**Background**

A firm that rents out warehouse trucks wants an order-picking pallet truck for distribution depots. A picker fills two pallets on one round, riding between aisles and walking between picks. While the picker walks, the truck should follow by itself. A put-to-light mast shows when goods belong on the far pallet, and sends pictures of the load to the depot's system. Drivers change daily, racks and doors get hit, and repairs are done at the customer's site.

**Goals**

- Carry 2,500 kg on two EPAL pallets (800 x 1,200 x 144 mm) end to end. Now and then the forks must also enter across a pallet's bottom boards.
- Lift the pallets level, at least 90 mm clear of the floor, within 5 s.
- Reach 10 km/h empty and 6 km/h laden. Climb and hold on a 5 % ramp, laden.
- Run 6 hours on a charge from a 24 V supply. The battery can be changed without a hoist.
- Steer, drive and stop without a hand on the controls, and stop for people ahead.
- Let goods stand 1.5 m high on the pallets, under the mast's equipment.
- Let a fitter renew worn joints of the lift and level the forks without cutting or dismantling the frame.

**Constraints**

- 300 trucks a year.
- At most 900 mm wide, 4.2 m long and 2.4 m high with the forks raised.
- At most 1,400 kg with its battery, so that it can travel on a tail lift.
- Platform step at most 180 mm; at least 400 mm of foot room, front to back.
- Dry indoor use on concrete.
- EN ISO 3691-1, with less than 35 mm under the guards round the steered end's wheels; ISO 6292 for brakes (18.6 % of the laden weight); EN 62485-3 for the battery's space.

# The design

Directions: the forks point to -y, the drive end is the nose, and y = 0 is the fork face.

**What the loads come to**

Two pallets put the load's centre 1,205 mm out. The drive wheel is 2,914 mm from the load wheels, so these carry 2,500 x 2,326 / 2,914 = 1,996 kg of payload. With about 300 kg of truck that is 11.3 kN per fork. The nose end keeps about 1,400 kg, rider included. Truck, load and rider weigh 3,740 kg, or 36.7 kN.

**1. The rider stands between load and battery**

A platform at the nose would put the rider's legs where the truck hits things, and in the scanner's view. In the middle, the rider steps off on either side, close to the pallets. The walls leave 444 mm of foot room. The battery stands across the truck, ahead of the platform, where 89 % of its weight presses on the nose end and helps the drive wheel grip.

**2. Both ends of the forks rise together**

Lifting the heel alone by 125 mm would tilt the load by about 4°. Cantilevered forks would need a counterweight that the mass limit rules out.

- One cylinder lifts the carriage. Two bell cranks and two upper links, 153 mm long and 545 mm apart, guide it as a parallelogram.
- Each crank pushes a rod inside its fork, which turns a rocker and presses the load wheels down.
- With arms of 53 mm at the crank, and 38 and 125 mm at the rocker, heel and rocker pivot rise alike to within 1 mm at both ends of travel.
- Each rod carries about 11.3 x 125 / 38 = 37 kN. A solid 38.1 mm square bar, 1,752 mm between pins, buckles at about 118 kN, leaving aside the slimmer adjuster at its end, whose 21 mm neck of 42CrMo4 takes 37,000 / 346 = 107 MPa.
- One 85 mm wheel per fork would carry 1,150 kg; the bought wheels are rated 700. Two on a bogie carry 575 kg each.

**3. The cylinder and its pack**

Payload and about 300 kg of carriage weigh 27.5 kN. A 56 mm bore gives 34 kN at 140 bar, which leaves a fifth for friction; the relief valve opens at 160 bar. A pump of 5.3 l/min lifts at 36 mm/s, so the full stroke takes 3.5 s. A check valve holds the load, and a flow regulator limits lowering to 47 mm/s.

**4. Forks that fit the pallet**

Each fork is 180 mm wide and 540 mm over both, which leaves 17.5 mm beside the pallet's middle block and 30 mm at the outer ones. Lowered, the top is at 85 mm in a 100 mm opening. The 6.35 mm S355 channel has two 15.88 mm ribs inside it as far as the rocker. I estimate 5 kN m in each fork at pick-up, still to be tested. Rollers and sloped lugs are meant to carry the forks over bottom boards.

**5. A drive that can steer itself**

A tiller linked to the wheel cannot steer without a hand, so the tiller is only a sensor and a motor turns the wheel.

- *Traction.* The 2.2 kW motor stands still on the steering axis, so its leads never flex. A motor that swivels with the wheel would bend them at every turn. The price is that steering by 90° with the motor held rolls the tyre 11 mm.
- *Torque.* Gears of 17:63 and 8:36 give 16.7:1. Laden on 5 %, with 2 % rolling drag, the wheel needs 36.7 kN x 0.07 x 0.115 m = 295 N m; the peak is 410. On the level it needs 84 of 130 rated.
- *Brake.* 50 N m x 16.68 / 0.115 m = 7.25 kN, or 19.8 % of the laden weight. But with a friction of 0.5 and 12 kN on it, the tyre grips with only 6 kN, or 16.3 %. With the centre of gravity some 0.8 m up, braking forks-first also takes 6.8 kN x 0.8 / 2.914 = 1.9 kN off it, so 18.6 % needs a friction of 6.8 / 10.1 = 0.68. Before release the drive wheel must get a tyre with that grip and the same load rating, and the braking must be tested in both directions of travel. A softer tread grips better but carries less, so a compound that does both at 230 x 75 mm has still to be found with the tyre's maker and tried on concrete.
- *Steering.* Turning the grippier tyre on the spot takes roughly 0.68 x 12 kN x 30 mm = 245 N m. A 400 W servo motor through 212:1 gives 200, and 400 at peak, which serves for so short a turn.
- *Structure.* A bought four-point slewing ring carries the cast-iron gear case. Its seat is in a 19 mm plate that is bolted in, so no weld pulls it. The tyre is rated 1,400 kg, and two sprung casters share the load.

**6. Seeing people**

A safety scanner looks out through a slot between bumper and skirt, over about 215°. Scanner, three stop buttons and a two-channel controller drop the contactors, the steering's enable and the brake. A switching mat feels whether someone rides. Nothing watches the forks' side, so when the truck drives itself the safety controller allows nose-first travel only.

**7. The mast rides on the carriage**

On the chassis, its height over the pallets would change with every lift. On the carriage, lamp and cameras keep their distance, at the price of a slack cable loop. Lit means the far pallet, dark the near one. The boom is 3 mm aluminium, to keep the overhang light.

**8. Energy**

A 24 V, 420 Ah lead-acid battery holds 10.1 kWh; 1.2 kW for 6 hours takes 71 % of it. Lithium would be lighter, but this truck wants weight at the nose. The battery rolls out sideways on eight track rollers. Three openings, 400 cm² together, vent its bay toward the platform.

**Making 300 a year**

- *Chassis, carriage, levers:* laser-cut plate and sawn bar, welded; S355 where the lift's forces run, mostly S235 elsewhere. Pin holes in the keels are cut 3 mm under size and bored in line after welding, through windows in the side plates.
- *Covers:* 4 mm ABS, thermoformed. Injection tools of this size don't suit 300 sets. The shapes need 3° of draft and round edges.
- *Gear case:* sand-cast round one core, with the wheel shaft's bores machined in one holding.
- *Pins:* 42CrMo4, ground to f7, mostly in wrapped bushes. The rods' pins bear 37 kN / (2 x 25 x 25) = 30 MPa at the cranks.
- *Bought:* motors, brake, bevel set, slewing ring, bearings, wheels, casters, power pack, battery, controllers, tiller, scanner, lamp, cameras and mast boxes.

**Cables and hose**

Hose and harness run under battery and platform, through bushed holes. The hose ends at the cylinder; the harness climbs the operator wall. The battery's leads lie in a slack bow on the cells and rise into a steel tunnel, where the plug is reached from the platform.

**Assembly and service**

1. Weld and coat chassis and carriage; bolt in the drive plate.
2. Fit electrics and pack, then gearbox, casters and motors.
3. Pin in the cylinder; fit the rear covers.
4. Build the linkage into the carriage on the bench and bring it in. Push the last five pins through the side windows.
5. Level the forks at the rod adjusters: one turn is 1 mm of rod, or about 3.3 mm at the wheels.
6. Fit floor, battery, deck, tiller and hood, then the prewired mast.

In service the four pins that hold cranks and links to the chassis come out through the same windows; a keeper with one screw holds each.

**Check against the brief**

| Target | Verdict |
|---|---|
| 2,500 kg on two pallets | Wheels, rods and cylinder met by calculation; forks to be load-tested |
| Entry across boards | To be tested: the lowered forks clear 21 mm and the boards are 22, so the rollers, which hang to 13, and the sloped lugs must lift the forks over them |
| Level lift, 90 mm, 5 s | Met: within 1 mm by the linkage's geometry, before loaded parts give; 110 mm; 3.5 s |
| 10 and 6 km/h | 6 km/h laden met on the level: 2,310 rpm and 84 of 130 N m. 10 km/h to be tested; it needs 3,850 rpm from a motor rated at 2,600, which itself gives 6.8 km/h, so before release the maker must confirm that speed or the motor must change |
| 5 % ramp | Holding met: 1.8 of 7.2 kN. Climbing takes 295 N m, within the peak of 410 but above the 130 rated, so how long it can climb is to be tested |
| 6 hours, 24 V | To be tested; 1.2 kW is an estimate |
| Battery change without a hoist | Met, with a roller table beside the truck |
| Following, stopping for people | To be tested; the one scanner must also find the picker, its protective field has first to be worked out from the stopping distance, and it guards nose-first travel only, so the safety controller blocks forks-first travel whenever the truck drives itself |
| Goods 1.5 m high | Met: 1.76 m |
| Lift joints and levelling on site | Met: the chassis pins of cranks and links through the windows, their bushes and the other joints with the carriage drawn out |
| Width, length, height | Met: 803 mm over the battery bars, 3.80 m, 2.10 m |
| 1,400 kg | 1,165 kg estimated; to be weighed |
| Step, foot room | Met: 152 mm, 444 mm |
| Guards under 35 mm | Met: 32 mm; the rest of EN ISO 3691-1 is to be assessed |
| Brake 18.6 % | Missed so far: the brake gives 19.8 %, but at a friction of 0.5 and 12 kN the tyre holds 16.3 %, and less forks-first |
| Battery space | Not shown yet: the vents give 400 cm², but the area needed must be worked out from the charger's current at the end of charge, then tested |

Weak spots, both open: a dead lamp reads as "near pallet", so the lamp's driver board must report a failed lamp; and the long boom may sway, so its movement in a hard stop must be worked out and the boom stiffened if the light strays. Two changes are not yet in the model: the lamp has no such report, and the drive wheel still has a tyre without the grip that the brake needs.

design.py (build123d, millimetres) builds the pieces and their assembly, and ends with product, the parts list, where each made piece names the folder of its shop programs. Its other words: bodies: what moves as one, the first standing still; joins: how the copies of a body hold; joints: a tree, each at 0 in the pose drawn; stops: copies that meet at the end of a range; loops: pins that close a linkage; couples: gears, screws, belts and cables; rolls: how it runs on the floor; cables: drawn only; order: each copy with the way it comes from, and how far; show: about six seconds of the product at work; along: threaded on before the wire is fixed; carries: the load of its use; yearly: how many are made in a year; spec: the ratings, loads, sizes and flows of such a product; drives: what moves each axis; tools: tool points with their payload; unit: two parts of one bought reducer or screw; tolerances: datums, sizes and fits that matter, by piece. Part 1 of 5:

FILE: design.py
"""Low-level order-picking pallet truck, 2,500 kg, with a put-to-light mast. Forks toward -y, raised 55 mm."""
import math
from functools import cache

from build123d import *


# Plate gauges and bar
T3, T5, T6, T8, T10, T13, T16, T19, T25 = 3.04, 4.76, 6.35, 7.94, 9.53, 12.7, 15.88, 19.05, 25.4
BAR, ROUND = 38.1, 19.05
CLEAR = {3: 3.4, 4: 4.5, 6: 6.6, 8: 9, 10: 11, 12: 13.5}  # clearance holes
SUNK = 17.9  # head of a countersunk M8
LEAD = 0.5  # lead-in chamfer of a seat
SIDES = (-1, 1)

# Chassis
HALF = 395
INNER = HALF - T10
BELLY_Z, SILL_Z, KEEL_Z, POST_Z, TOP_Z = 60, 150, 128, 870, 895
FLOOR_Z = BELLY_Z + T6
CORNER_Y = 16  # room for the pallet as the carriage swings in
KEEL_Y, WALL_Y, BAY_Y, BULKHEAD_Y, BRIDGE_Y, SEAM_Y, NOSE_Y = 180, 240, 690, 928, 1000, 1100, 1390
FRONT_Y = BULKHEAD_Y + T10
KEEL_FRONT, KEEL_GUSSET, MEMBER, MEMBER_Z = 160, 25, (63.5, 101.6), 330  # the y of the uprights' front edge, the radius at their roots, and the box between them
SKIRT_Z, TOE_GUARD_Y, TOE_Z = 32, 930, 45  # round the casters the gap is under the 35 of EN ISO 3691-1
SKIRT_TOP, SKIRT_R, SLOT_Y, SLOT_Z = 400, 150, 1200, (90, 165)
DRIVE_Y, DRIVE_PLATE_Z, CASTER_X, CASTER_Z, CASTER_TRAIL, CASTER_D = 1121, 365, 273, 185, 40, 125
DRIVE_TOP = DRIVE_PLATE_Z + T19
HOSE_X, HARNESS_X, RISER_X, DUCT_Y, DUCT_Z, DUCT_D = -135, 135, 100, 981, 95, 40
WALL_DUCTS, BAY_DUCTS, BULKHEAD_DUCTS = [[(x, DUCT_Z) for x in both] for both in ((0, RISER_X), (0, HARNESS_X), (HOSE_X, HARNESS_X))]
SCANNER_DUCT, P_CLIP, P_CLIP_Z = (-145, 1250), (15, 5, 1.6), (115, 280)  # 120 degrees from straight ahead; a clip's reach, radius and tab
STAY_X, STAY_Y = SCANNER_DUCT[0] - P_CLIP[0], SCANNER_DUCT[1] + P_CLIP[1]
PLATE_DUCTS = [(HOSE_X, DUCT_Y), (HARNESS_X, DUCT_Y), SCANNER_DUCT]
BATTERY, BATTERY_Y, BATTERY_Z = (786, 212, 690), (BAY_Y + T6 + BULKHEAD_Y) / 2, 138
BATTERY_OPENING, BATTERY_SILL, GUIDE_Z, GUIDE_MITRE = (224, 756), 130, (200, 745), 60
LOCK_BAR, LOCK_Z, LOCK_SCREWS, TRAY_SCREWS = (304, 50), 155, (-134, 134), (-98, 98)
VENT, VENT_X = (220, 62), (-245, 0, 245)  # 400 cm2 for the charging gas, as EN 62485-3 asks
WINDOW_Y, WINDOW_Z, WINDOW_R = (80, 228), [(100, 260), (430, 740)], 30  # on the axes of the lift's pins
WINDOW_SCREWS = [(y, z) for y in (95, 213) for z in (80, 345, 765)]
LEDGE, LEDGE_HOLES, PLATE_GAP = 200, [(-70, 5), (70, 5)], 3
LEDGES = [*[(s * (INNER - BAR / 2), DRIVE_Y, 90 * s) for s in SIDES], (0, FRONT_Y + BAR / 2, 0), (0, NOSE_Y - T10 - BAR / 2, 180)]  # x, y and heading
BUFFER, SWITCH_MAT, MAT, MAT_OUTLET = 70, 3, 8, (70, 326)
FLOOR_NOTCH = 5  # room beside each keel, and the corners' radius
SCANNER_Y = 1333
DOOR_SCREWS = [(y, z) for y in (691, 944) for z in (200, 520, 840)]
NATR20 = (20, 47, 25)  # bore, outside and width of a track roller
BATTERY_ROLLERS = [(x, BATTERY_Z - NATR20[1] / 2) for x in (-300, -80, 80, 300)]
BUFFERS = [(x, y) for x in (-290, 290) for y in (320, 616)]
CASTER_HOLES = [(x, y) for x in (-52.5, 52.5) for y in (-40, 40)]
NOSE_SCREWS = [(x, z) for x in (-125, 125) for z in (215, 335)]
SCANNER_HOLES = [(x, y) for x in (-35, 35) for y in (-25, 25)]
WALL_STOPS = [(-300, 840), (300, 840)]
INCHING_Y, INCHING_Z = (130, 185), 945
LIMIT_SWITCH, TAB_REACH = (125, 747), 80  # x, z of its tab

# Covers
SKIN, DRAFT = 4, 3
COVER_Y, RIM_Y, COVER_Z, COVER_EDGE = 70, WALL_Y - 1.5, 900, 16
BACKREST = [(149, 840), (149, 1006, 20), (227, 1006, 28), (212, 1280, 40)]  # right half of its rim, x and z
SHOULDER = [(151, 840), (388, 840), (379, 986, 28), (290, 1004, 300), (151, 1004, 28)]
DECK_Y, DECK_Z, DECK_HALF, DECK_EDGE = 684, 980, 387, 24
HOOD_Y, HOOD_R = 1378, 150
HOOP_Z, HOOP_X = (480, 770), 170
BACKREST_POSTS = [(x, z) for x in (-114, 114) for z in (925, 1220)]
SHOULDER_POSTS = [(205, 920), (330, 920)]
REAR_POSTS = BACKREST_POSTS + [(s * x, z) for s in SIDES for x, z in SHOULDER_POSTS]
DECK_POSTS = [(x, y) for x in (-180, 180) for y in (735, 975)]
TILLER_Y = 880
TILLER_POSTS = [(x, y) for x in (-62, 62) for y in (-52, 52)]
DECK_STOP, KEY_SWITCH = (110, 745), (-110, 745)
FEED_HOLE = (-76, 1070)

# Forks and carriage
LIFT, STROKE = 55, 125
FORK_X, FORK_WIDTH, FORK_DEPTH, FORK_LENGTH, FORK_BEND, TIP = 180, 180, 64, 2400, 9.5, 130
FORK_TOP = 85 + LIFT
FORK_BOTTOM = FORK_TOP - FORK_DEPTH
FORK_INNER = FORK_WIDTH / 2 - T6
FORK_ROLLERS, ROLLER_WIDTH = [(y, FORK_BOTTOM + 17) for y in (-1540, -1990)], 20  # exit and entry
PLATE_HALF, PLATE_TOP = 350, 935
PLATE_SCREW_Z = (783, 887)
PAD, PAD_X, PAD_Z = (35, 30), 338, (690, 792)
BEAM, BEAM_Z, RIB_END, CHEEK_TOP, MAST_RIB_TOP = 101.6, 538, -1620, 735, 880
EAR_LAND, EAR_RUN_OUT, EAR_R = 8, 12, 20  # the cheek's ear round the cross beam's end
ROCKER_OPENING = (-45, 32)  # in the fork's top, from the pivot
SKID, SKID_ANGLE = 105, 10  # half length and slope of the rocker lugs

# Lift linkage, as y and z
PLAY, LUG_PLAY, SIDE_PLAY, END_PLAY = 0.5, 1, 1, 1.2  # a side: of cut parts, in a fork, between chassis and carriage, for shims under a circlip
HEEL, KNEE, LINK_RISE = (55, 145), (208, 152.5), 545
PIVOT, ROCKER, ROCKER_ARM, ROCKER_ANGLE = (-1675, 83), 125, 38, 96  # 37 kN in each rod as the rated load is picked up
ROCKER_HEEL, ROCKER_RELIEF = (5, 30), 82  # offset and angle of the wall that backs the pivot; room for the bogie, from its pin
CRANK_ARM, CRANK_ANGLE = 53, -70
WHEEL_D, WHEEL_WIDTH, HUB_D, HUB_WIDTH, TANDEM = 85, 70, 69, 71, 110
PIN, SMALL_PIN, PIN_UNDER, PIN_SEAT = 25, 20, 0.02, 0.05  # every pin is f7; a hole that grips it is so much under size
BUSH_WALL, BUSH_LENGTH, BOGIE_BUSH, EYE_BUSH, BUSH_PRESS = 1.5, 25, 15, 30, 0.06  # 38 MPa at the heels, 32 at most elsewhere
PIN_HEAD, HEAD_GAP, HEAD_RIM, HEAD_NECK, KEEPER_GROOVE, KEEPER_REACH = 31, 1, 4, 22, 5.2, 50
ROD_OFFSET, ROD_NECK, EYE_D = 7, 70, 31.75
EYE_BOLT, ADJUSTER_START, ROD_SETBACK = 100, 62, 154  # along the rod, from the crank's pin
ADJUSTER, ADJUSTER_D, ADJUSTER_DEPTH, ADJUSTER_STUD, SET_SCREW = 82, 36, 58, 50, 20
BORE, RAM_D, CYLINDER_Y, BASE_PIN_Z, RAM_PIN_Z, TUBE_Z, TUBE_LENGTH, TUBE_D = 56, 45, 100, 130, 500, 200, 201, 69.85


def polar(radius, angle, about=(0, 0)):
    return about[0] + radius * math.cos(math.radians(angle)), about[1] + radius * math.sin(math.radians(angle))


def circle_of(count, radius, first=0):
    return [polar(radius, first + k * 360 / count) for k in range(count)]


AXLE = (PIVOT[0] - math.sqrt(ROCKER**2 - (PIVOT[1] - WHEEL_D / 2) ** 2), WHEEL_D / 2)
ROCKER_EYE, CRANK_EYE = polar(ROCKER_ARM, ROCKER_ANGLE, PIVOT), polar(CRANK_ARM, CRANK_ANGLE, HEEL)
LEVER_TIE = tuple((h + k) / 2 for h, k in zip(HEEL, KNEE))
ROD_LENGTH = math.sqrt(math.dist(ROCKER_EYE, CRANK_EYE) ** 2 - ROD_OFFSET**2)
ROD_SLOPE = math.degrees(math.atan2(CRANK_EYE[1] - ROCKER_EYE[1], CRANK_EYE[0] - ROCKER_EYE[0]) + math.atan2(ROD_OFFSET, ROD_LENGTH))
# Inner faces of the plates at a pivot, from the middle of the fork
LEVER_IN = T25 / 2 + SIDE_PLAY
CHEEK_IN = LEVER_IN + T25 + SIDE_PLAY
LUG_IN = FORK_INNER - T19
ROCKER_IN = LUG_IN - LUG_PLAY - T16
ROCKER_HUB_IN = LUG_IN - LUG_PLAY - T25
BOGIE_IN = ROCKER_IN - PLAY - T10
RAM_LUG_IN = 28.5
CYLINDER_KEELS = [s * (RAM_LUG_IN + T19 / 2) for s in SIDES]
KNEE_GRIP, HEEL_GRIP, PIVOT_GRIP, BOGIE_GRIP = 2 * (LEVER_IN + T25), 2 * (CHEEK_IN + T16), 2 * FORK_INNER, 2 * (ROCKER_IN + T16)
CYLINDER_GRIP, EYE_LENGTH = 2 * (RAM_LUG_IN + T19), 2 * (ROCKER_HUB_IN - PLAY)
KEEPER_IN = KNEE_GRIP / 2 + HEAD_GAP + HEAD_RIM + (KEEPER_GROOVE - T5) / 2
GROOVE, GROOVE_D, CLIP, PIN_SHIM = 1.3, {PIN: 23.9, SMALL_PIN: 19}, 1.2, 1  # DIN 471 and DIN 988

# Drive unit, about the steering axis
DRIVE_D, DRIVE_WIDTH, RIM_D, BAND, BAND_PRESS = 230, 75, 190, 5, 0.2
AXLE_Z = DRIVE_D / 2
SPUR_MODULE, SPUR_TEETH, BEVEL_MODULE, BEVEL_TEETH, BEVEL_FACE = 2, (17, 63), 4, (8, 36), 24
STEER_MODULE, STEER_TEETH, STEER_ANGLE = 3, (17, 80), 45
LAY_X = SPUR_MODULE * sum(SPUR_TEETH) / 2
STEER_AT = polar(STEER_MODULE * sum(STEER_TEETH) / 2, STEER_ANGLE)
PAN_Z, PAN_FLOOR, CASE_TOP, PAN_R, PAN_ROOM = 235, 247, 278, 89, 68
CAP_X, CAP_R, CAP_PILOT, CROWN_ROOM, NECK_X, NECK_Y = 118, 94, 154, 75, (41, 117), 77
LID_TOP = CASE_TOP + T19
T32008, T32006, T30204, SEAL = (40, 68, 19), (30, 55, 17), (20, 47, 15.25), (48, 62, 8)  # bore, outside and width
SHIM, LID_SEAT, GREASE_ROOM, NILOS = 0.5, 14, 2, 0.3  # nominal shim; depth of the upper cup's seat and of the room over it; sheet of its sealing ring
FLANGE_X, SEAL_X, INNER_BEARING_X, OUTER_BEARING_X, CROWN_SEAT, SEAT_MOUTH = (-22, -6), 1, 12, 102, 38, 33
CROWN_X = (INNER_BEARING_X + T32008[2] + SHIM, OUTER_BEARING_X - SHIM)
LAY_BEARING_Z, SPUR_Z, NUT_Z, UPPER_BEARING_Z = 198, (252, 274), 266, CASE_TOP + LID_SEAT - SHIM
HUB_Z, SHOULDER_Z = LAY_BEARING_Z + T32006[2], UPPER_BEARING_Z - T30204[2] - NILOS
RING_Z, SLEW_Z, SLEW_D, SLEW_BORE, SLEW_RECESS, MOTOR_PILOT, STEER_PILOT = (309, 331), 333, 228, 80, 3, 100, 60
RING_FOOT, PINION_BEARING_Z, CROSS_PIN_Z, HOME_X = 286, 294, 346, LAY_X + 79
BORE_GROOVE, BORE_GROOVE_D, BORE_CLIP = 2.65, 71, 2.5  # DIN 472 for a bore of 68, under the pinion's bearing
LID_SCREWS = [(-79, 0), (HOME_X, 0), *[(x, s * y) for x, y in ((-40, 68), (40, 79), (120, 68)) for s in SIDES]]
LID_DOWELS, DOWEL_SLIP = [(0, -79), (LAY_X, 79)], 8.07  # pressed into the case, a slip fit in the lid
CAP_SCREWS, WHEEL_BOLTS, DRAIN, FILLER = circle_of(8, 85.5, 22.5), circle_of(5, 40), (0, -64), (135, 0)
RING_SCREWS, SLEW_SCREWS, MOTOR_SCREWS, STEER_SCREWS = circle_of(6, 55, 30), circle_of(8, 102, 22.5), circle_of(4, 95), circle_of(4, 55, STEER_ANGLE - 90)[:3]
DISC, CROWN_KEY, SPUR_KEY = 12, 63, 45  # the rim's web; lengths of the keys
TIGHT = 0.03  # interference of the tapered cups

# Electrics and pump, as x and z on the bulkhead
PANEL_AT, PANEL = (235, 655), (280, 430)
PANEL_SCREWS = [(PANEL_AT[0] + x, PANEL_AT[1] + z) for x in (-125, 125) for z in (-200, 200)]
FOOT = 5  # thickness of the units' mounting flanges
ON_PANEL = {"Traction controller": ((235, 550), [(x, z) for x in (-85, 85) for z in (-65, 65)]),
            "Steering controller": ((290, 705), [(-60, 0), (60, 0)]), "Contactor": ((150, 705), [(0, -40), (0, 40)]),
            "Fuse block": ((235, 810), [(-130, 0), (130, 0)])}
ON_BULKHEAD = {"Safety controller": ((-98, 715), [(-55, 0), (55, 0)]), "Horn": ((25, 720), [(0, 58)])}
JUNCTION_AT, JUNCTION_FEET = (70, 560), [(0, -65), (0, 65)]  # on the operator wall
PUMP_AT, PUMP_STANDOFF, PUMP_HOLES = (-270, 640), 34, [(-22, 0), (22, 0)]
PACK_SCREWS = [(x, y) for x in (-46, 46) for y in (-46, 46)]
PUMP_FEET = [(x, z) for x in (-82, 82) for z in (-25, 25)]
PLUG_AT, PLUG_SIZE, PLUG_FEET, PLUG_NOSE = (280, 872), (70, 91, 33), [(-44, 45), (44, 45)], (56, 35, 21)  # x and y on the bridge, where the halves meet
POLE_AT, POLE_PITCH, POLE, CLEAT_X, LEAD_RISE = (-226, BATTERY_Y - 68), 35, (22, 22, 36), -130, 31
HOSE_DROP, HOSE_TAIL = 53, 60  # of a swept hose end
PUMP_PORT = HOSE_X - HOSE_DROP - PUMP_AT[0]
PLUG_NOTCH = (140, 952)  # width and top of the hand hole in the deck
LEAD_HATCH, PLUG_COVER, PLUG_COVER_Y = (130, 82), (160, 63), (694, PLUG_AT[1] + 6)
TRIM_WALL, TRIM_LIP = 2, 8  # edge trim

# Mast
MAST_Y = T6 + BAR / 2
INNER_POST_X, INNER_POST_Z, POST_TOP, POST_FOOT = 114.3, (750, 1268), 1940, 900
OUTER_POST_X, POST_WALL = INNER_POST_X + BAR, 3
POST_RELIEF = (3, 138)  # depth and length, behind the back plate
SIDE_BOLT_Z, TOP_BOLT_Z, STRAP_Z, POST_HOLE_Z = (1028, 1227), (1845, 1895), (1442, 1812), (1295, 1358)
CROSS_PLATE_Z, CROSS_SCREWS = 1138, [(-60, 1182), (60, 1182)]
BOX, BOX_Z, BOX_WALL, BOX_LID, BOX_SCREW_X, GLAND_X = (215, 245, 75), 1455, 3, 15, 97, 60
BOX_CORNERS = [(x, y) for x in (-96, 96) for y in (-110, 110)]
BOX_DIMPLES = [(s * x, t * y) for s in SIDES for t in SIDES for x, y in ((68, 75), (68, 98), (25, 98))]
BOARD, BOARD_AT, BOSS = (100, 70), (0, -55), 10
TERMINALS = {"supply": (0, -27), "lamp": (-25, 27), "trigger": (0, 27), "converter": (25, 27)}
BOARD_HOLES = [(x, y) for x in (-45, 45) for y in (-30, 30)]
CONVERTER_HOLES, COMPUTER_HOLES, BOX_TIES = [(-55, 50), (55, 50)], [(x, y) for x in (-78, 78) for y in (-50, 50)], (-60, 60)
BOOM_HALF, BOOM_TOP, BOOM_TIP, BOOM_BOLT_Z, SPIGOT, SPIGOT_Z = 155, 2018, -1865, (1960, 1995), 28.575, (1820, 2008)
SPIGOT_Y, ARM_SCREW, SLEEVE = T6 + POST_WALL + SPIGOT / 2, (-180, 1993), (15, 35)
LAMP_Y, LAMP_LEAD_Z, CAMERA_Y, CAMERA_X, CAMERA_Z = -1800, 1991, -1710, 90, 1992
BRACKET_BOLTS, LAMP_DEPTH, LENS_RIM, LENS_SCREWS = [(s * CAMERA_X, CAMERA_Y + 24) for s in SIDES], 60, 9, circle_of(4, 46)
CAMERA_HOLES, CAMERA_PLUG = (-14, 14), 44
CLIP_Y = range(-200, -1500, -400)

# Load
PALLET, PALLET_GAP, CARTON, CARTON_AT = (800, 1200, 144), 5, (315, 300, 275), (215, -1280)


# ---------------------------------------------------------------- sketches and places
def outline(corners):
    """A polygon of corners (u, v); a third value rounds that corner or, if negative, chamfers it."""
    with BuildSketch() as sketch:
        Polygon(*[c[:2] for c in corners], align=None)
        for u, v, size in (c for c in corners if len(c) > 2 and c[2]):
            corner = sketch.vertices().sort_by_distance((u, v, 0))[0]
            fillet(corner, size) if size > 0 else chamfer(corner, -size)
    return sketch.sketch


def both_sides(corners):
    """The right half of an outline, closed by its mirror image."""
    return [*corners, *[(-c[0], *c[1:]) for c in reversed(corners)]]


def lever(*eyes):
    """The outline round eyes (u, v, radius), listed anticlockwise."""
    spans = []
    for (u, v, r), (p, q, s) in zip(eyes, eyes[1:] + eyes[:1]):
        way = math.degrees(math.atan2(q - v, p - u) - math.acos((r - s) / math.hypot(p - u, q - v)))
        spans.append((polar(r, way, (u, v)), polar(s, way, (p, q))))
    with BuildSketch() as sketch:
        with BuildLine():
            for span, following in zip(spans, spans[1:] + spans[:1]):
                flank = Line(*span)
                TangentArc(span[1], following[0], tangent=flank % 1)
        make_face()
    return sketch.sketch


def strip(path, thickness, radius):
    """The section of a bent sheet that lies left of the path, with that inside radius."""
    points = [Vector(*p) for p in path]
    ways = [(b - a).normalized() for a, b in zip(points, points[1:])]
    near, far = [], []
    for point, before, after in zip(points, ways[:1] + ways, ways + ways[-1:]):
        turn = round(before.cross(after).Z, 6)
        inside = point + Vector(0, 0, 1).cross(before + after) * (thickness / (1 + before.dot(after)))
        near.append((point.X, point.Y, turn and radius + thickness * (turn > 0)))
        far.append((inside.X, inside.Y, turn and radius + thickness * (turn < 0)))
    return outline(near + far[::-1])


def turned(corners):
    """The half section of a round piece, as radius and z."""
    return Plane.XZ * outline(corners)


def involute_teeth(module, teeth, backlash=0.1):
    """A 20 degree gear with one tooth on +x."""
    pitch, angle = module * teeth / 2, math.radians(20)
    base, tip, root = pitch * math.cos(angle), pitch + module, pitch - 1.25 * module
    involute = lambda a: math.tan(a) - a
    half = lambda r: math.degrees((math.pi * module / 2 - backlash) / (2 * pitch) + involute(angle) - involute(math.acos(min(base / r, 1))))
    foot, step = max(base, root + 0.4 * module), 360 / teeth
    radii = [foot + (tip - foot) * k / 4 for k in range(5)]
    toe = half(foot) + math.degrees(0.25 * module / root)
    with BuildLine() as tooth:
        for side in SIDES:
            Spline([polar(r, side * half(r)) for r in radii])
            Polyline(polar(foot, side * half(foot)), polar(root + 0.25 * module, side * half(foot)), polar(root, side * toe))
        ThreePointArc(polar(tip, -half(tip)), (tip, 0), polar(tip, half(tip)))
        ThreePointArc(polar(root, toe), polar(root, step / 2), polar(root, step - toe))
    face = Face(Wire([edge.rotate(Axis.Z, k * step) for k in range(teeth) for edge in tooth.edges()]))
    return face if face.normal_at().Z > 0 else -face


def holes(points, diameter):
    """Round holes in the open sketch."""
    with Locations(*points):
        Circle(diameter / 2, mode=Mode.SUBTRACT)


def aim(point, way, across=None):
    """A place at point whose z runs along way."""
    return Plane(point, x_dir=across or ((0, 1, 0) if abs(way[0]) > 0.9 else (1, 0, 0)), z_dir=way).location


def drill(points, way, diameter, depth, tip=True):
    """Holes in the open part that enter at points and run along way; depth is that of the full diameter."""
    with Locations(*[aim(p, way) for p in points]):
        Cylinder(diameter / 2, depth, align=UP, mode=Mode.SUBTRACT)
        if tip:
            with Locations((0, 0, depth)):
                Cone(diameter / 2, 0, 0.3 * diameter, align=UP, mode=Mode.SUBTRACT)


def countersink(points, way):
    """Through holes for countersunk M8 screws in the open part."""
    drill(points, way, CLEAR[8], T10, tip=False)
    with Locations(*[aim(p, way) for p in points]):
        Cone(SUNK / 2, CLEAR[8] / 2, (SUNK - CLEAR[8]) / 2, align=UP, mode=Mode.SUBTRACT)


def lead_in(points, way, diameter, size=LEAD):
    """Chamfers in the open part, at the mouths of holes that enter at points."""
    with Locations(*[aim(p, way) for p in points]):
        Cone(diameter / 2 + size, diameter / 2, size, align=UP, mode=Mode.SUBTRACT)


def wall_at(y):
    """The upright plane across the truck at y: u is x, v is z, and it faces the forks."""
    return Plane.XZ.offset(-y)


def shifted(points, by):
    return [(p[0] + by[0], p[1] + by[1]) for p in points]


def pair(middle, inner, thickness):
    """The low x faces of two plates that stand inner from middle."""
    return middle - inner - thickness, middle + inner


UP = (Align.CENTER, Align.CENTER, Align.MIN)
X, Y, Z, NX, NY, NZ = (1, 0, 0), (0, 1, 0), (0, 0, 1), (-1, 0, 0), (0, -1, 0), (0, 0, -1)
FORKS = [s * FORK_X for s in SIDES]


# ---------------------------------------------------------------- chassis, MIG welded
@cache
def make_side_plate():
    with BuildPart() as part:
        with BuildSketch(Plane.YZ):
            add(outline([(CORNER_Y + BAR, BELLY_Z), (TOE_GUARD_Y - 200, BELLY_Z, 100), (TOE_GUARD_Y, SKIRT_Z, 100), (SEAM_Y, SKIRT_Z), (SEAM_Y, TOP_Z),
                         (BAY_Y - 15, TOP_Z, 6), (BAY_Y - 15, SILL_Z, 40), (WALL_Y + 12, SILL_Z, 40), (WALL_Y + 12, POST_Z, 6), (CORNER_Y + BAR, POST_Z)]))
            with Locations((BATTERY_Y, BATTERY_SILL)):
                RectangleRounded(*BATTERY_OPENING, 12, align=(Align.CENTER, Align.MIN), mode=Mode.SUBTRACT)
            for low, high in WINDOW_Z:  # for the boring bar, the pins and service
                with Locations((WINDOW_Y[0], low)):
                    RectangleRounded(WINDOW_Y[1] - WINDOW_Y[0], high - low, WINDOW_R, align=Align.MIN, mode=Mode.SUBTRACT)
            with Locations((1015, 650)), GridLocations(0, 28, 1, 6):  # cooling slots
                SlotOverall(70, 10, rotation=20, mode=Mode.SUBTRACT)
            holes([(1030, 840)], 40)  # crane hook
            holes(DOOR_SCREWS + WINDOW_SCREWS, 6)
            holes([(BATTERY_Y + y, LOCK_Z) for y in LOCK_SCREWS], 8)
        extrude(amount=T10)
    return part.part


@cache
def make_service_cover():
    with BuildPart() as part:
        with BuildSketch(Plane.YZ):
            front, back, low, high = WINDOW_Y[0] - 14, WINDOW_Y[1] + 14, WINDOW_SCREWS[0][1] - 14, WINDOW_SCREWS[-1][1] + 14
            add(outline([(y, z, 10) for y, z in ((front, low), (back, low), (back, high), (front, high))]))
            holes(WINDOW_SCREWS, CLEAR[6])
        extrude(amount=T3)
    return part.part


@cache
def make_corner_post():
    with BuildPart() as part:
        Box(BAR, BAR, POST_Z - BELLY_Z, align=UP)
    return part.part


@cache
def make_belly_plate():
    with BuildPart() as part:
        with BuildSketch():
            add(outline(both_sides([(INNER, KEEL_Y), (INNER, FRONT_Y)])))
            holes(BUFFERS, CLEAR[8])
            holes([(x, BATTERY_Y) for x in (-250, 0, 250)], 20)  # drains
        extrude(amount=T6)
    return part.part


@cache
def make_keel():
    with BuildPart() as part:
        with BuildSketch(Plane.YZ):
            top = KNEE[1] + LINK_RISE + 45
            add(outline([(KEEL_Y, FLOOR_Z), (BULKHEAD_Y, FLOOR_Z), (BULKHEAD_Y, KEEL_Z), (WALL_Y, KEEL_Z, KEEL_GUSSET), (WALL_Y, top), (KEEL_Y, top, 25),
                         (KEEL_FRONT, MEMBER_Z, 200), (KEEL_FRONT, 110, 30)]))
            holes([KNEE, (KNEE[0], KNEE[1] + LINK_RISE)], PIN)
        extrude(amount=T25)
    return part.part


@cache
def make_cylinder_keel():
    with BuildPart() as part:
        with BuildSketch(Plane.YZ):
            nose = CYLINDER_Y - 28
            add(outline([(nose, BASE_PIN_Z + 28, 26), (nose, BASE_PIN_Z - 34, 26), (KEEL_Y, FLOOR_Z), (BAY_Y, FLOOR_Z), (BAY_Y, KEEL_Z), (WALL_Y, KEEL_Z, KEEL_GUSSET),
                         (WALL_Y, MEMBER_Z), (WALL_Y - MEMBER[0] + 2 * T6, MEMBER_Z), (CYLINDER_Y + 45, BASE_PIN_Z + 28, 30)]))
            holes([(CYLINDER_Y, BASE_PIN_Z)], PIN)
            holes([KNEE], PIN + 7)  # lets the boring bar pass from keel to keel
        extrude(amount=T19)
    return part.part


@cache
def make_cross_member():
    """A box from keel to keel, on top of the cylinder keels: the cylinder's moment meets that of the upper links here, not in the wall."""
    with BuildPart() as part:
        with BuildSketch(Plane.YZ):
            RectangleRounded(*MEMBER, 2 * T6)
            RectangleRounded(MEMBER[0] - 2 * T6, MEMBER[1] - 2 * T6, T6, mode=Mode.SUBTRACT)
        extrude(amount=FORK_X - T25 / 2, both=True)
        drill([(0, 0, -MEMBER[1] / 2)], Z, 5, T6, tip=False)  # vent for welding
    return part.part


def keel_notches(middles, thickness, top=KEEL_Z + 1):
    """Notches in the foot of the open wall sketch, 1 clear of each keel."""
    with Locations(*[(x, top) for x in middles]):
        Rectangle(thickness + 2, KEEL_Z, align=(Align.CENTER, Align.MAX), mode=Mode.SUBTRACT)


@cache
def make_operator_wall():
    """Its top closes the backs of the shoulder covers and the backrest."""
    with BuildPart() as part:
        with BuildSketch(wall_at(WALL_Y + T6)):
            add(outline(both_sides([(INNER, FLOOR_Z), (INNER, POST_Z), (377, 984, 26), (290, 1002, 300), (225, 1002, 4), (210, 1278, 38)])))
            keel_notches(FORKS, T25, KEEL_Z + KEEL_GUSSET)
            keel_notches(CYLINDER_KEELS, T19, KEEL_Z + KEEL_GUSSET)
            holes(WALL_DUCTS, DUCT_D)
            holes(WALL_STOPS, 22)
            holes(shifted(JUNCTION_FEET, JUNCTION_AT), 6)
        extrude(amount=T6)
    return part.part


@cache
def make_battery_wall():
    """The vents lead the charging gas out to the platform; the watering coupling lies behind the middle one, and the battery's leads rise behind the right one."""
    with BuildPart() as part:
        with BuildSketch(wall_at(BAY_Y + T6)):
            add(outline(both_sides([(INNER, FLOOR_Z), (INNER, TOP_Z - T6)])))
            keel_notches(FORKS, T25)
            with Locations(*[(x, TOP_Z - T6) for x in VENT_X]):
                RectangleRounded(VENT[0], 2 * VENT[1], 12, mode=Mode.SUBTRACT)
            holes(BAY_DUCTS, DUCT_D)
        extrude(amount=T6)
        countersink([(x, BAY_Y, z) for x, z in BATTERY_ROLLERS], Y)
    return part.part


@cache
def make_battery_guide():
    """Its back is y = 0. It stands proud of the openings in the side plates, and its ends lead the battery in."""
    with BuildPart() as part:
        with BuildSketch():
            add(outline(both_sides([(INNER - 2, 0), (INNER - 2 - T8 * math.tan(math.radians(GUIDE_MITRE)), T8)])))
        extrude(amount=T25 / 2, both=True)
    return part.part


@cache
def make_bulkhead():
    with BuildPart() as part:
        with BuildSketch(wall_at(FRONT_Y)):
            add(outline(both_sides([(INNER, FLOOR_Z), (INNER, TOP_Z - T6)])))
            holes(BULKHEAD_DUCTS, DUCT_D)
            holes(PANEL_SCREWS + shifted(PUMP_FEET, PUMP_AT), 8)
            holes([p for at, feet in ON_BULKHEAD.values() for p in shifted(feet, at)], 6)
        extrude(amount=T10)
        countersink([(x, FRONT_Y, z) for x, z in BATTERY_ROLLERS], NY)
    return part.part


@cache
def make_bridge():
    """With the bulkhead it shuts the battery off from the electrics."""
    with BuildPart() as part:
        with BuildSketch():
            add(outline(both_sides([(INNER, BAY_Y), (INNER, BRIDGE_Y)])))
            with Locations((PLUG_AT[0], BAY_Y)):  # the battery's leads come up here, under the plug cover
                RectangleRounded(LEAD_HATCH[0], 2 * LEAD_HATCH[1], 15, mode=Mode.SUBTRACT)
            holes(shifted(PLUG_FEET, PLUG_AT), 6)
        extrude(amount=T6)
    return part.part


@cache
def make_plug_cover():
    """A tunnel on the bridge, open to the platform: plug, handle and leads lie inside it, clear of the driver."""
    with BuildPart() as part:
        half, high = PLUG_COVER[0] / 2, PLUG_COVER[1]
        extrude(wall_at(PLUG_COVER_Y[1]) * strip([(half, 0), (half, high), (-half, high), (-half, 0)], T3, 4), PLUG_COVER_Y[1] - PLUG_COVER_Y[0], NY)
    return part.part


@cache
def make_plug_wall():
    """Closes the tunnel round the socket, so that the charging gas stays out of the electrics."""
    with BuildPart() as part:
        with BuildSketch(wall_at(PLUG_COVER_Y[1] + T3)):
            half, socket = PLUG_COVER[0] / 2, PLUG_SIZE[0] / 2 + 1
            add(outline(both_sides([(socket, FOOT + PLUG_SIZE[2] + 1, 4), (socket, 0), (half, 0), (half, PLUG_COVER[1], 4 + T3)])))
        extrude(amount=T3)
    return part.part


def nose_section(start):
    return Plane.XY.offset(SKIRT_Z) * strip([(HALF, start), (HALF, NOSE_Y), (-HALF, NOSE_Y), (-HALF, start)], T10, SKIRT_R - T10)


@cache
def make_bumper():
    """The scanner looks out between it and the skirt."""
    with BuildPart() as part:
        extrude(nose_section(SLOT_Y), SLOT_Z[0] - SKIRT_Z)
    return part.part


@cache
def make_skirt():
    with BuildPart() as part:
        extrude(nose_section(SEAM_Y), SKIRT_TOP - SKIRT_Z)
        extrude(Plane.YZ * outline([(SLOT_Y, 0), (NOSE_Y + 1, 0), (NOSE_Y + 1, SLOT_Z[1]), (SLOT_Y, SLOT_Z[1], 20)]), HALF + 1, both=True, mode=Mode.SUBTRACT)
        with BuildSketch(wall_at(NOSE_Y)):
            with Locations((0, 275)):
                RectangleRounded(210, 120, 15)
            with Locations(*NOSE_SCREWS):
                Circle(4)
        extrude(amount=T10, mode=Mode.SUBTRACT)
    return part.part


@cache
def make_nose_plate():
    with BuildPart() as part:
        with BuildSketch(wall_at(NOSE_Y + T3)):
            with Locations((0, 275)):
                RectangleRounded(290, 160, 12)
            holes(NOSE_SCREWS, CLEAR[8])
        extrude(amount=T3)
    return part.part


@cache
def make_toe_plate():
    with BuildPart() as part:
        with BuildSketch():
            add(outline(both_sides([(INNER, NOSE_Y - T10, SKIRT_R - T10), (INNER, NOSE_Y - SKIRT_R - 5), (135, NOSE_Y - SKIRT_R - 5, 10), (110, NOSE_Y - 110, 20)])))
            holes(shifted(SCANNER_HOLES, (0, SCANNER_Y)), CLEAR[6])
        extrude(amount=T6)
    return part.part


@cache
def make_cable_stay():
    """Holds the scanner's lead behind its field of view, outside the swing of gear case and caster."""
    with BuildPart() as part:
        with BuildSketch(wall_at(T6)):
            add(outline(both_sides([(12, TOE_Z + T6), (12, P_CLIP_Z[-1] + 15, 5)])))
            holes([(0, z) for z in P_CLIP_Z], 6)
        extrude(amount=T6)
    return part.part


@cache
def make_ledge():
    """Its top is z = 0, and its wall toward -y. The four are bolted to a flat jig while they are welded in."""
    with BuildPart() as part:
        Box(LEDGE, BAR, BAR, align=(Align.CENTER, Align.CENTER, Align.MAX))
        drill([(x, y, 0) for x, y in LEDGE_HOLES], NZ, 12, BAR, tip=False)
    return part.part


LEDGE_BOLTS = [polar(inward, heading + 90, polar(along, heading, (x, y))) for x, y, heading in LEDGES for along, inward in LEDGE_HOLES]


@cache
def make_drive_plate():
    """About the steering axis; bolted in, so that no weld pulls its seats. The recess centres the slewing ring, and the bore in line with it the motor."""
    with BuildPart() as part:
        with BuildSketch():
            half = INNER - PLATE_GAP
            add(outline(both_sides([(half, FRONT_Y + PLATE_GAP - DRIVE_Y, 10), (half, NOSE_Y - T10 - PLATE_GAP - DRIVE_Y, SKIRT_R - T10)])))
            holes([(0, 0)], MOTOR_PILOT)
            holes([STEER_AT], STEER_PILOT)
            holes(SLEW_SCREWS, CLEAR[10])
            holes(MOTOR_SCREWS, 10)
            holes(shifted(STEER_SCREWS, STEER_AT), 8)
            holes([(HOME_X, 0)], 12)
            holes(shifted(PLATE_DUCTS, (0, -DRIVE_Y)), DUCT_D)
            holes(shifted(LEDGE_BOLTS, (0, -DRIVE_Y)), 14.5)
        extrude(amount=T19)
        Cylinder(SLEW_D / 2 + 0.05, SLEW_RECESS, align=UP, mode=Mode.SUBTRACT)
        lead_in([(0, 0, 0)], Z, SLEW_D + 0.1)
        lead_in([(0, 0, T19)], NZ, MOTOR_PILOT)
        lead_in([(*STEER_AT, T19)], NZ, STEER_PILOT)
    return part.part


@cache
def make_caster_shelf():
    """About the caster's axis, with the outside toward +x."""
    with BuildPart() as part:
        with BuildSketch():
            out, back = INNER - CASTER_X, FRONT_Y - DRIVE_Y
            add(outline([(-90, back), (out, back), (out, 110), (-70, 65, 20)]))
            holes(CASTER_HOLES, 10)
        extrude(amount=T19)
    return part.part


@cache
def make_hood_hoop():
    with BuildPart() as part:
        path = both_sides([(INNER, 1010), (INNER, 1070), (215, HOOD_Y - SKIN)])
        extrude(strip(path, T6, 9), 20, both=True)
        drill([(s * HOOP_X, HOOD_Y - SKIN, 0) for s in SIDES], NY, 6, T6, tip=False)
    return part.part


def tapped_post(length, thread):
    with BuildPart() as part:
        Cylinder(ROUND / 2, length, align=UP)
        drill([(0, 0, length)], NZ, thread, 3 * thread)
    return part.part


@cache
def make_cover_post():
    return tapped_post(WALL_Y - COVER_Y - SKIN, 6)


@cache
def make_deck_post():
    return tapped_post(DECK_Z - SKIN - TOP_Z, 6)


@cache
def make_tiller_post():
    return tapped_post(DECK_Z + PLAY - TOP_Z, 8)


@cache
def make_switch_tab():
    with BuildPart() as part:
        with BuildSketch():
            add(outline(both_sides([(16, 0), (16, TAB_REACH + 16, 10)])))
            holes([(0, TAB_REACH)], 12)
        extrude(amount=T5)
    return part.part


@cache
def make_battery_door():
    with BuildPart() as part:
        with BuildSketch(Plane.YZ):
            foot = LOCK_Z + LOCK_BAR[1] / 2 + 3
            add(outline([(y, z, 10) for y, z in ((BAY_Y - 11, foot), (BULKHEAD_Y + 28, foot), (BULKHEAD_Y + 28, TOP_Z - 1), (BAY_Y - 11, TOP_Z - 1))]))
            holes(DOOR_SCREWS, CLEAR[6])
            with Locations((BATTERY_Y, 858)):  # hand hole, and draught across the cells
                SlotOverall(200, 44, mode=Mode.SUBTRACT)
        extrude(amount=T3)
    return part.part


@cache
def make_battery_bar():
    """Bolted across the foot of each opening, where it stays while the door is off. Two set screws clamp the tray at its corners, from outside."""
    with BuildPart() as part:
        with BuildSketch():
            SlotOverall(*LOCK_BAR)
            holes([(x, 0) for x in TRAY_SCREWS], 8)
        extrude(amount=T6)
        countersink([(x, 0, T6) for x in LOCK_SCREWS], NZ)
    return part.part


def floor_outline():
    return outline(both_sides([(INNER - 3, WALL_Y + T6 + 4, 10), (INNER - 3, BAY_Y - 4, 10)]))


@cache
def make_floor_plate():
    """Notched over the roots of the keels' uprights, so that it is free to sink on its buffers."""
    with BuildPart() as part:
        with BuildSketch():
            add(floor_outline())
            for middles, thickness in ((FORKS, T25), (CYLINDER_KEELS, T19)):
                with Locations(*[(x, WALL_Y) for x in middles]):
                    RectangleRounded(thickness + 2 * FLOOR_NOTCH, 2 * KEEL_GUSSET, FLOOR_NOTCH, mode=Mode.SUBTRACT)
            holes(BUFFERS, CLEAR[8])
            holes([MAT_OUTLET], 12)
        extrude(amount=T5)
    return part.part


@cache
def make_mat():
    with BuildPart() as part:
        with BuildSketch():
            add(floor_outline())
            with Locations((0, (BUFFERS[0][1] + BUFFERS[1][1]) / 2)), GridLocations(BUFFERS[2][0] / 5, (BUFFERS[1][1] - BUFFERS[0][1]) / 5, 13, 6):
                Circle(11, mode=Mode.SUBTRACT)
        extrude(amount=MAT)
    return part.part


@cache
def make_controller_panel():
    with BuildPart() as part:
        with BuildSketch(wall_at(FRONT_Y + T10)):
            with Locations(PANEL_AT):
                RectangleRounded(*PANEL, 8)
            holes(PANEL_SCREWS, CLEAR[8])
            holes([p for at, feet in ON_PANEL.values() for p in shifted(feet, at)], 6)
        extrude(amount=T10)
    return part.part


@cache
def make_pump_bracket():
    """A hat section, feet on y = 0."""
    with BuildPart() as part:
        extrude(strip([(-102, 0), (-48, 0), (-48, PUMP_STANDOFF - T5), (48, PUMP_STANDOFF - T5), (48, 0), (102, 0)], T5, 5), 42, both=True)
        drill([(x, 0, z) for x, z in PUMP_FEET], Y, CLEAR[8], T5, tip=False)
        drill([(x, PUMP_STANDOFF, z) for x, z in PUMP_HOLES], NY, CLEAR[8], T5, tip=False)
    return part.part


# ---------------------------------------------------------------- thermoformed covers
def pod(plane, corners, depth, edge, wall):
    """A drafted body on a rim, with a round top edge; with wall, the tool that it is formed over."""
    with BuildPart() as part:
        with BuildSketch(plane):
            add(outline(corners))
            if wall:
                offset(amount=-wall / math.cos(math.radians(DRAFT)))
        extrude(amount=depth - wall, taper=DRAFT)
        fillet(part.faces().sort_by(Axis(plane.origin, plane.z_dir))[-1].edges(), edge - wall)
    return part.part


@cache
def backrest_body(wall=0):
    return pod(wall_at(RIM_Y), both_sides([(*BACKREST[0], 30), *BACKREST[1:]]), RIM_Y - COVER_Y, COVER_EDGE, wall)


@cache
def shoulder_body(side, wall=0):
    rim = [(side * c[0], c[1], c[2] if len(c) > 2 else 30) for c in SHOULDER]
    return pod(wall_at(RIM_Y), rim, RIM_Y - COVER_Y, COVER_EDGE, wall)


@cache
def deck_body(wall=0):
    return pod(Plane.XY.offset(TOP_Z + 2), both_sides([(DECK_HALF, DECK_Y, 36), (DECK_HALF, SEAM_Y + 50, 36)]), DECK_Z - TOP_Z - 2, DECK_EDGE, wall)


@cache
def hood_body(wall=0):
    """Lofted from the deck's section, through a quarter round, to a flat nose panel."""
    lean, last = math.radians(DRAFT), math.radians(82)
    rim, start = SEAM_Y + 2, HOOD_Y - HOOD_R * (math.sin(last) - math.sin(lean))

    def section(y, inset, turn, radius):
        half, top = DECK_HALF - 3 - inset - wall * math.cos(turn), DECK_Z - inset - wall * math.cos(turn)
        corner = radius - wall * math.cos(turn)
        return wall_at(y) * outline(both_sides([(half, SKIRT_TOP - 100 + (DECK_Z - top) / 2, corner), (half, top, corner)]))

    turns = [lean + (last - lean) * k / 8 for k in range(9)]
    nose = [section(start + HOOD_R * (math.sin(turn) - math.sin(lean)) - wall * (math.sin(turn) if k < 8 else 1),
                    (start - rim) * math.tan(lean) + HOOD_R * (math.cos(lean) - math.cos(turn)), turn, DECK_EDGE + 20 + 4 * k) for k, turn in enumerate(turns)]
    back = -3 * wall
    with BuildPart() as part:
        loft([section(rim + back, back * math.tan(lean), lean, DECK_EDGE + 20 * back / (start - rim)), nose[0]])
        loft(nose)
    return part.part


@cache
def make_backrest():
    with BuildPart() as part:
        add(backrest_body())
        add(backrest_body(SKIN), mode=Mode.SUBTRACT)
        split(bisect_by=Plane.XY.offset(COVER_Z))
        drill([(x, COVER_Y, z) for x, z in BACKREST_POSTS], Y, 8, SKIN, tip=False)
        drill([(FEED_HOLE[0], COVER_Y, FEED_HOLE[1])], Y, 16, SKIN, tip=False)
    return part.part


def inching_seats(side):
    """On the shoulder's outer flank, which leans in toward the top and by its draft."""
    (x0, z0), (x1, z1, _) = SHOULDER[1:3]
    rim = Plane((side * (x0 + (x1 - x0) * (INCHING_Z - z0) / (z1 - z0)), RIM_Y, INCHING_Z), x_dir=Y, z_dir=(side * (z1 - z0), 0, x0 - x1))
    return [rim.location * Rot(0, -DRAFT, 0) * Pos(y - RIM_Y, 0, 0) for y in INCHING_Y]


def shoulder_cover(side):
    with BuildPart() as part:
        add(shoulder_body(side))
        add(shoulder_body(side, SKIN), mode=Mode.SUBTRACT)
        split(bisect_by=Plane.XY.offset(COVER_Z))
        drill([(side * x, COVER_Y, z) for x, z in SHOULDER_POSTS], Y, 8, SKIN, tip=False)
        with Locations(*inching_seats(side)):
            Cylinder(22.5 / 2, 3 * SKIN, mode=Mode.SUBTRACT)
    return part.part


@cache
def make_right_shoulder_cover():
    return shoulder_cover(1)


@cache
def make_left_shoulder_cover():
    return shoulder_cover(-1)


@cache
def make_deck():
    with BuildPart() as part:
        add(deck_body())
        add(deck_body(SKIN), mode=Mode.SUBTRACT)
        split(bisect_by=wall_at(SEAM_Y))
        for points, d in ((DECK_POSTS, 8), (shifted(TILLER_POSTS, (0, TILLER_Y)), 21), ([DECK_STOP, KEY_SWITCH], 22.5), ([(0, TILLER_Y)], 25)):
            drill([(x, y, DECK_Z) for x, y in points], NZ, d, SKIN, tip=False)
        with Locations((PLUG_AT[0], DECK_Y, PLUG_NOTCH[1])):  # the battery plug is pulled from the platform
            Box(PLUG_NOTCH[0], 30, 100, align=(Align.CENTER, Align.CENTER, Align.MAX), mode=Mode.SUBTRACT)
    return part.part


@cache
def make_hood():
    with BuildPart() as part:
        add(hood_body())
        add(hood_body(SKIN), mode=Mode.SUBTRACT)
        split(bisect_by=Plane.XY.offset(SKIRT_TOP + 2))
        drill([(s * HOOP_X, HOOD_Y, z) for s in SIDES for z in HOOP_Z], NY, 8, SKIN, tip=False)
    return part.part


@cache
def make_back_pad():
    with BuildPart() as part:
        with BuildSketch():
            add(outline(both_sides([(165, -260, 60), (200, 0, 600), (185, 260, 50)])))
        extrude(amount=50, taper=8)
        fillet(part.faces().sort_by(Axis.Z)[-1].edges(), 28)
        with BuildSketch(Plane.XY.offset(50)):
            with Locations((-70, 0), (0, 0), (70, 0)):
                SlotOverall(360, 16, rotation=90)
        extrude(amount=-6, taper=25, mode=Mode.SUBTRACT)
    return part.part


# ---------------------------------------------------------------- fork carriage, MIG welded
@cache
def make_fork():
    with BuildPart() as part:
        half, end = FORK_WIDTH / 2, TIP - FORK_LENGTH
        extrude(wall_at(T6) * strip([(half, FORK_BOTTOM), (half, FORK_TOP), (-half, FORK_TOP), (-half, FORK_BOTTOM)], T6, FORK_BEND), T6 - end)
        with BuildSketch(Plane.YZ):  # taper toward the tip, and room for the pivot pin's circlips
            add(outline([(end, FORK_BOTTOM), (end + 230, FORK_BOTTOM), (end, FORK_BOTTOM + 16)]))
            with Locations((PIVOT[0], PIVOT[1] - 10)):
                SlotCenterToCenter(20, 37, rotation=90)
        extrude(amount=half, both=True, mode=Mode.SUBTRACT)
        with BuildSketch(Plane.XY.offset(FORK_TOP)):  # opening for the wheels and the rocker's eye
            narrow, wide, (front, back) = WHEEL_WIDTH / 2 + 6, LUG_IN + PLAY, [PIVOT[0] + y for y in ROCKER_OPENING]
            add(outline(both_sides([(narrow, PIVOT[0] - ROCKER - (TANDEM + WHEEL_D + 15) / 2, 12), (narrow, front - 40, 20), (wide, front, 20), (wide, back, 12)])))
        extrude(amount=-T6, mode=Mode.SUBTRACT)
        for s in SIDES:
            countersink([(s * half, y, z) for y, z in FORK_ROLLERS], (-s, 0, 0))
    return part.part


@cache
def make_fork_tip():
    """Flush with the fork's flanks, so that a pallet's block slides from one to the other."""
    with BuildPart() as part:
        with BuildSketch():
            add(outline(both_sides([(FORK_WIDTH / 2, 0), (FORK_WIDTH / 2, -25, 40), (28, -TIP, 35)])))
        extrude(amount=T25)
    return part.part


@cache
def make_back_plate():
    with BuildPart() as part:
        with BuildSketch(wall_at(T6)):
            add(outline(both_sides([(PLATE_HALF, FORK_BOTTOM + 4, 10), (PLATE_HALF, PLATE_TOP, 12)])))
            with Locations(*[(x, FORK_TOP) for x in FORKS]):
                RectangleRounded(FORK_WIDTH + 0.4, 2 * FORK_DEPTH, FORK_BEND + T6, align=(Align.CENTER, Align.MAX), mode=Mode.SUBTRACT)
            holes([(s * INNER_POST_X, z) for s in SIDES for z in PLATE_SCREW_Z], CLEAR[10])
            holes([(s * PAD_X, z) for s in SIDES for z in PAD_Z], CLEAR[6])
        extrude(amount=T6)
    return part.part

@cache
def make_cheek():
    """Its tongue is a rib under the fork as far as the rocker; with the channel it carries 5 kN m. Its ear closes the cross beam, which is welded to it all round."""
    with BuildPart() as part:
        with BuildSketch(Plane.YZ):
            under, back = FORK_TOP - T6, HEEL[0] + 36
            ear_back, ear_foot, ear_top = T6 + BEAM + EAR_LAND, BEAM_Z - EAR_LAND, BEAM_Z + BEAM + EAR_LAND
            ear = [(y, z, EAR_R) for y, z in ((back, ear_foot - EAR_RUN_OUT), (ear_back, ear_foot + EAR_RUN_OUT), (ear_back, ear_top - EAR_RUN_OUT), (back, ear_top + EAR_RUN_OUT))]
            add(outline([(RIB_END, under), (RIB_END, under - 20), (RIB_END + 70, FORK_BOTTOM), (back, FORK_BOTTOM, 12), *ear, (back, CHEEK_TOP, 20), (T6, CHEEK_TOP), (T6, under)]))
            holes([HEEL, (HEEL[0], HEEL[1] + LINK_RISE)], PIN)
            holes([(CYLINDER_Y, RAM_PIN_Z)], PIN + 11)  # lets the ram's pin and its circlips pass
        extrude(amount=T16)
    return part.part


@cache
def make_mast_rib():
    """Stands on an inner cheek, beside the mast's foot, and stiffens the back plate there."""
    with BuildPart() as part:
        with BuildSketch(Plane.YZ):
            add(outline([(T6, CHEEK_TOP), (64, CHEEK_TOP), (30, MAST_RIB_TOP, 8), (T6, MAST_RIB_TOP)]))
        extrude(amount=T6)
    return part.part


@cache
def make_cross_beam():
    with BuildPart() as part:
        with BuildSketch(Plane.YZ):
            RectangleRounded(BEAM, BEAM, 2 * T6)
            RectangleRounded(BEAM - 2 * T6, BEAM - 2 * T6, T6, mode=Mode.SUBTRACT)
        extrude(amount=FORK_X - CHEEK_IN - T16, both=True)
        drill([(0, 0, -BEAM / 2)], Z, 5, T6, tip=False)  # vent for welding
    return part.part


@cache
def make_ram_lug():
    with BuildPart() as part:
        with BuildSketch(Plane.YZ):
            back = CYLINDER_Y + 28
            add(outline([(T6, BEAM_Z), (T6, RAM_PIN_Z - 60), (CYLINDER_Y - 45, RAM_PIN_Z - 27, 30), (back, RAM_PIN_Z - 27, 26), (back, BEAM_Z - 20, 20), (CYLINDER_Y, BEAM_Z)]))
            holes([(CYLINDER_Y, RAM_PIN_Z)], PIN)
        extrude(amount=T19)
    return part.part


@cache
def make_rocker_lug():
    """A skid both ways, which carries the rocker's pivot over a pallet's bottom boards."""
    with BuildPart() as part:
        with BuildSketch(Plane.YZ):
            boss, corner, slope = 20, 8, math.radians(SKID_ANGLE)
            top, reach = FORK_TOP - T6 - FORK_BEND - corner, SKID - corner
            toe = PIVOT[1] + reach * math.tan(slope) - (boss - corner) / math.cos(slope)
            add(lever((*PIVOT, boss), *[(PIVOT[0] + s * reach, z, corner) for s, z in ((1, toe), (1, top), (-1, top), (-1, toe))]))
            holes([PIVOT], PIN)
        extrude(amount=T19)
    return part.part


@cache
def make_guide_pad():
    """Keeps the back plate off the corner posts."""
    with BuildPart() as part:
        with BuildSketch(Plane.XY.offset(PAD_Z[0] - 18)):
            RectangleRounded(*PAD, 3, align=(Align.CENTER, Align.MIN))
        extrude(amount=PAD_Z[1] - PAD_Z[0] + 36)
        drill([(0, 0, z) for z in PAD_Z], Y, 6, PAD[1], tip=False)
    return part.part


# ---------------------------------------------------------------- lift linkage
def seats(points, diameter, thickness=T25):
    """Bores through the open lever plate, chamfered on both faces."""
    drill([(0, *p) for p in points], X, diameter, thickness, tip=False)
    for x, way in ((0, X), (thickness, NX)):
        lead_in([(x, *p) for p in points], way, diameter)


@cache
def make_crank_plate():
    with BuildPart() as part:
        with BuildSketch(Plane.YZ):
            add(lever((*HEEL, 28), (*CRANK_EYE, 25), (*KNEE, 27)))
            holes([LEVER_TIE], T25 + 0.4)
        extrude(amount=T25)
        seats([HEEL, CRANK_EYE, KNEE], PIN + 2 * BUSH_WALL)
    return part.part


@cache
def make_link_plate():
    with BuildPart() as part:
        with BuildSketch(Plane.YZ):
            add(lever((*HEEL, 27), (*KNEE, 27)))
            holes([LEVER_TIE], T25 + 0.4)
        extrude(amount=T25)
        seats([HEEL, KNEE], PIN + 2 * BUSH_WALL)
    return part.part


@cache
def make_lever_tie():
    with BuildPart() as part:
        Cylinder(T25 / 2, KNEE_GRIP + 12)
    return part.part


ROCKER_SEATS = [(PIVOT, PIN + 2 * BUSH_WALL, T25), (ROCKER_EYE, SMALL_PIN - PIN_SEAT, T25), (AXLE, SMALL_PIN + 2 * BUSH_WALL, T16)]  # place, bore and length


@cache
def make_left_rocker_plate():
    """Its outer face is x = 0. The hub keeps the plate's thickness; the arm is milled down for the bogie."""
    with BuildPart() as part:
        with BuildSketch(Plane.YZ):
            add(lever((*PIVOT, 20), (*polar(*ROCKER_HEEL, PIVOT), 20), (*ROCKER_EYE, 16.5), (*AXLE, 20)))
        extrude(amount=T25)
        with Locations((T16, *AXLE)):
            Box(T25, 2 * ROCKER_RELIEF, 2 * ROCKER, align=(Align.MIN, Align.CENTER, Align.CENTER), mode=Mode.SUBTRACT)
        for point, diameter, length in ROCKER_SEATS:
            seats([point], diameter, length)
    return part.part


@cache
def make_right_rocker_plate():
    with BuildPart() as part:
        mirror(make_left_rocker_plate(), Plane.YZ)
    return part.part


@cache
def make_bogie_plate():
    """Spring pins hold the axles at its ends, where it hardly bends; the middle is left whole."""
    with BuildPart() as part:
        axles = [(s * TANDEM / 2, 0) for s in SIDES]
        with BuildSketch(Plane.YZ):
            SlotCenterToCenter(TANDEM + 10, 36)
            holes([(0, 0), *axles], SMALL_PIN)
        extrude(amount=T10)
        drill([(T10 / 2, y, 18) for y, _ in axles], NZ, 5, 36, tip=False)
    return part.part


@cache
def make_rod_bar():
    """Along y, about the crank's pin; M24 x 2 for the adjuster, which a set screw locks from below."""
    with BuildPart() as part:
        with BuildSketch(wall_at(-ROD_SETBACK)):
            Rectangle(BAR, BAR)
        extrude(amount=ROD_LENGTH - ROD_SETBACK - ROD_NECK)
        drill([(0, -ROD_SETBACK, 0)], NY, 24, ADJUSTER_STUD + 8)
        drill([(0, -ROD_SETBACK - SET_SCREW, -BAR / 2)], Z, 8, BAR / 2, tip=False)
    return part.part


TOMMY, TOMMY_DEPTH, TOMMY_Z, TOMMY_WAYS = 8, 8, ADJUSTER - 9, circle_of(6, 1)
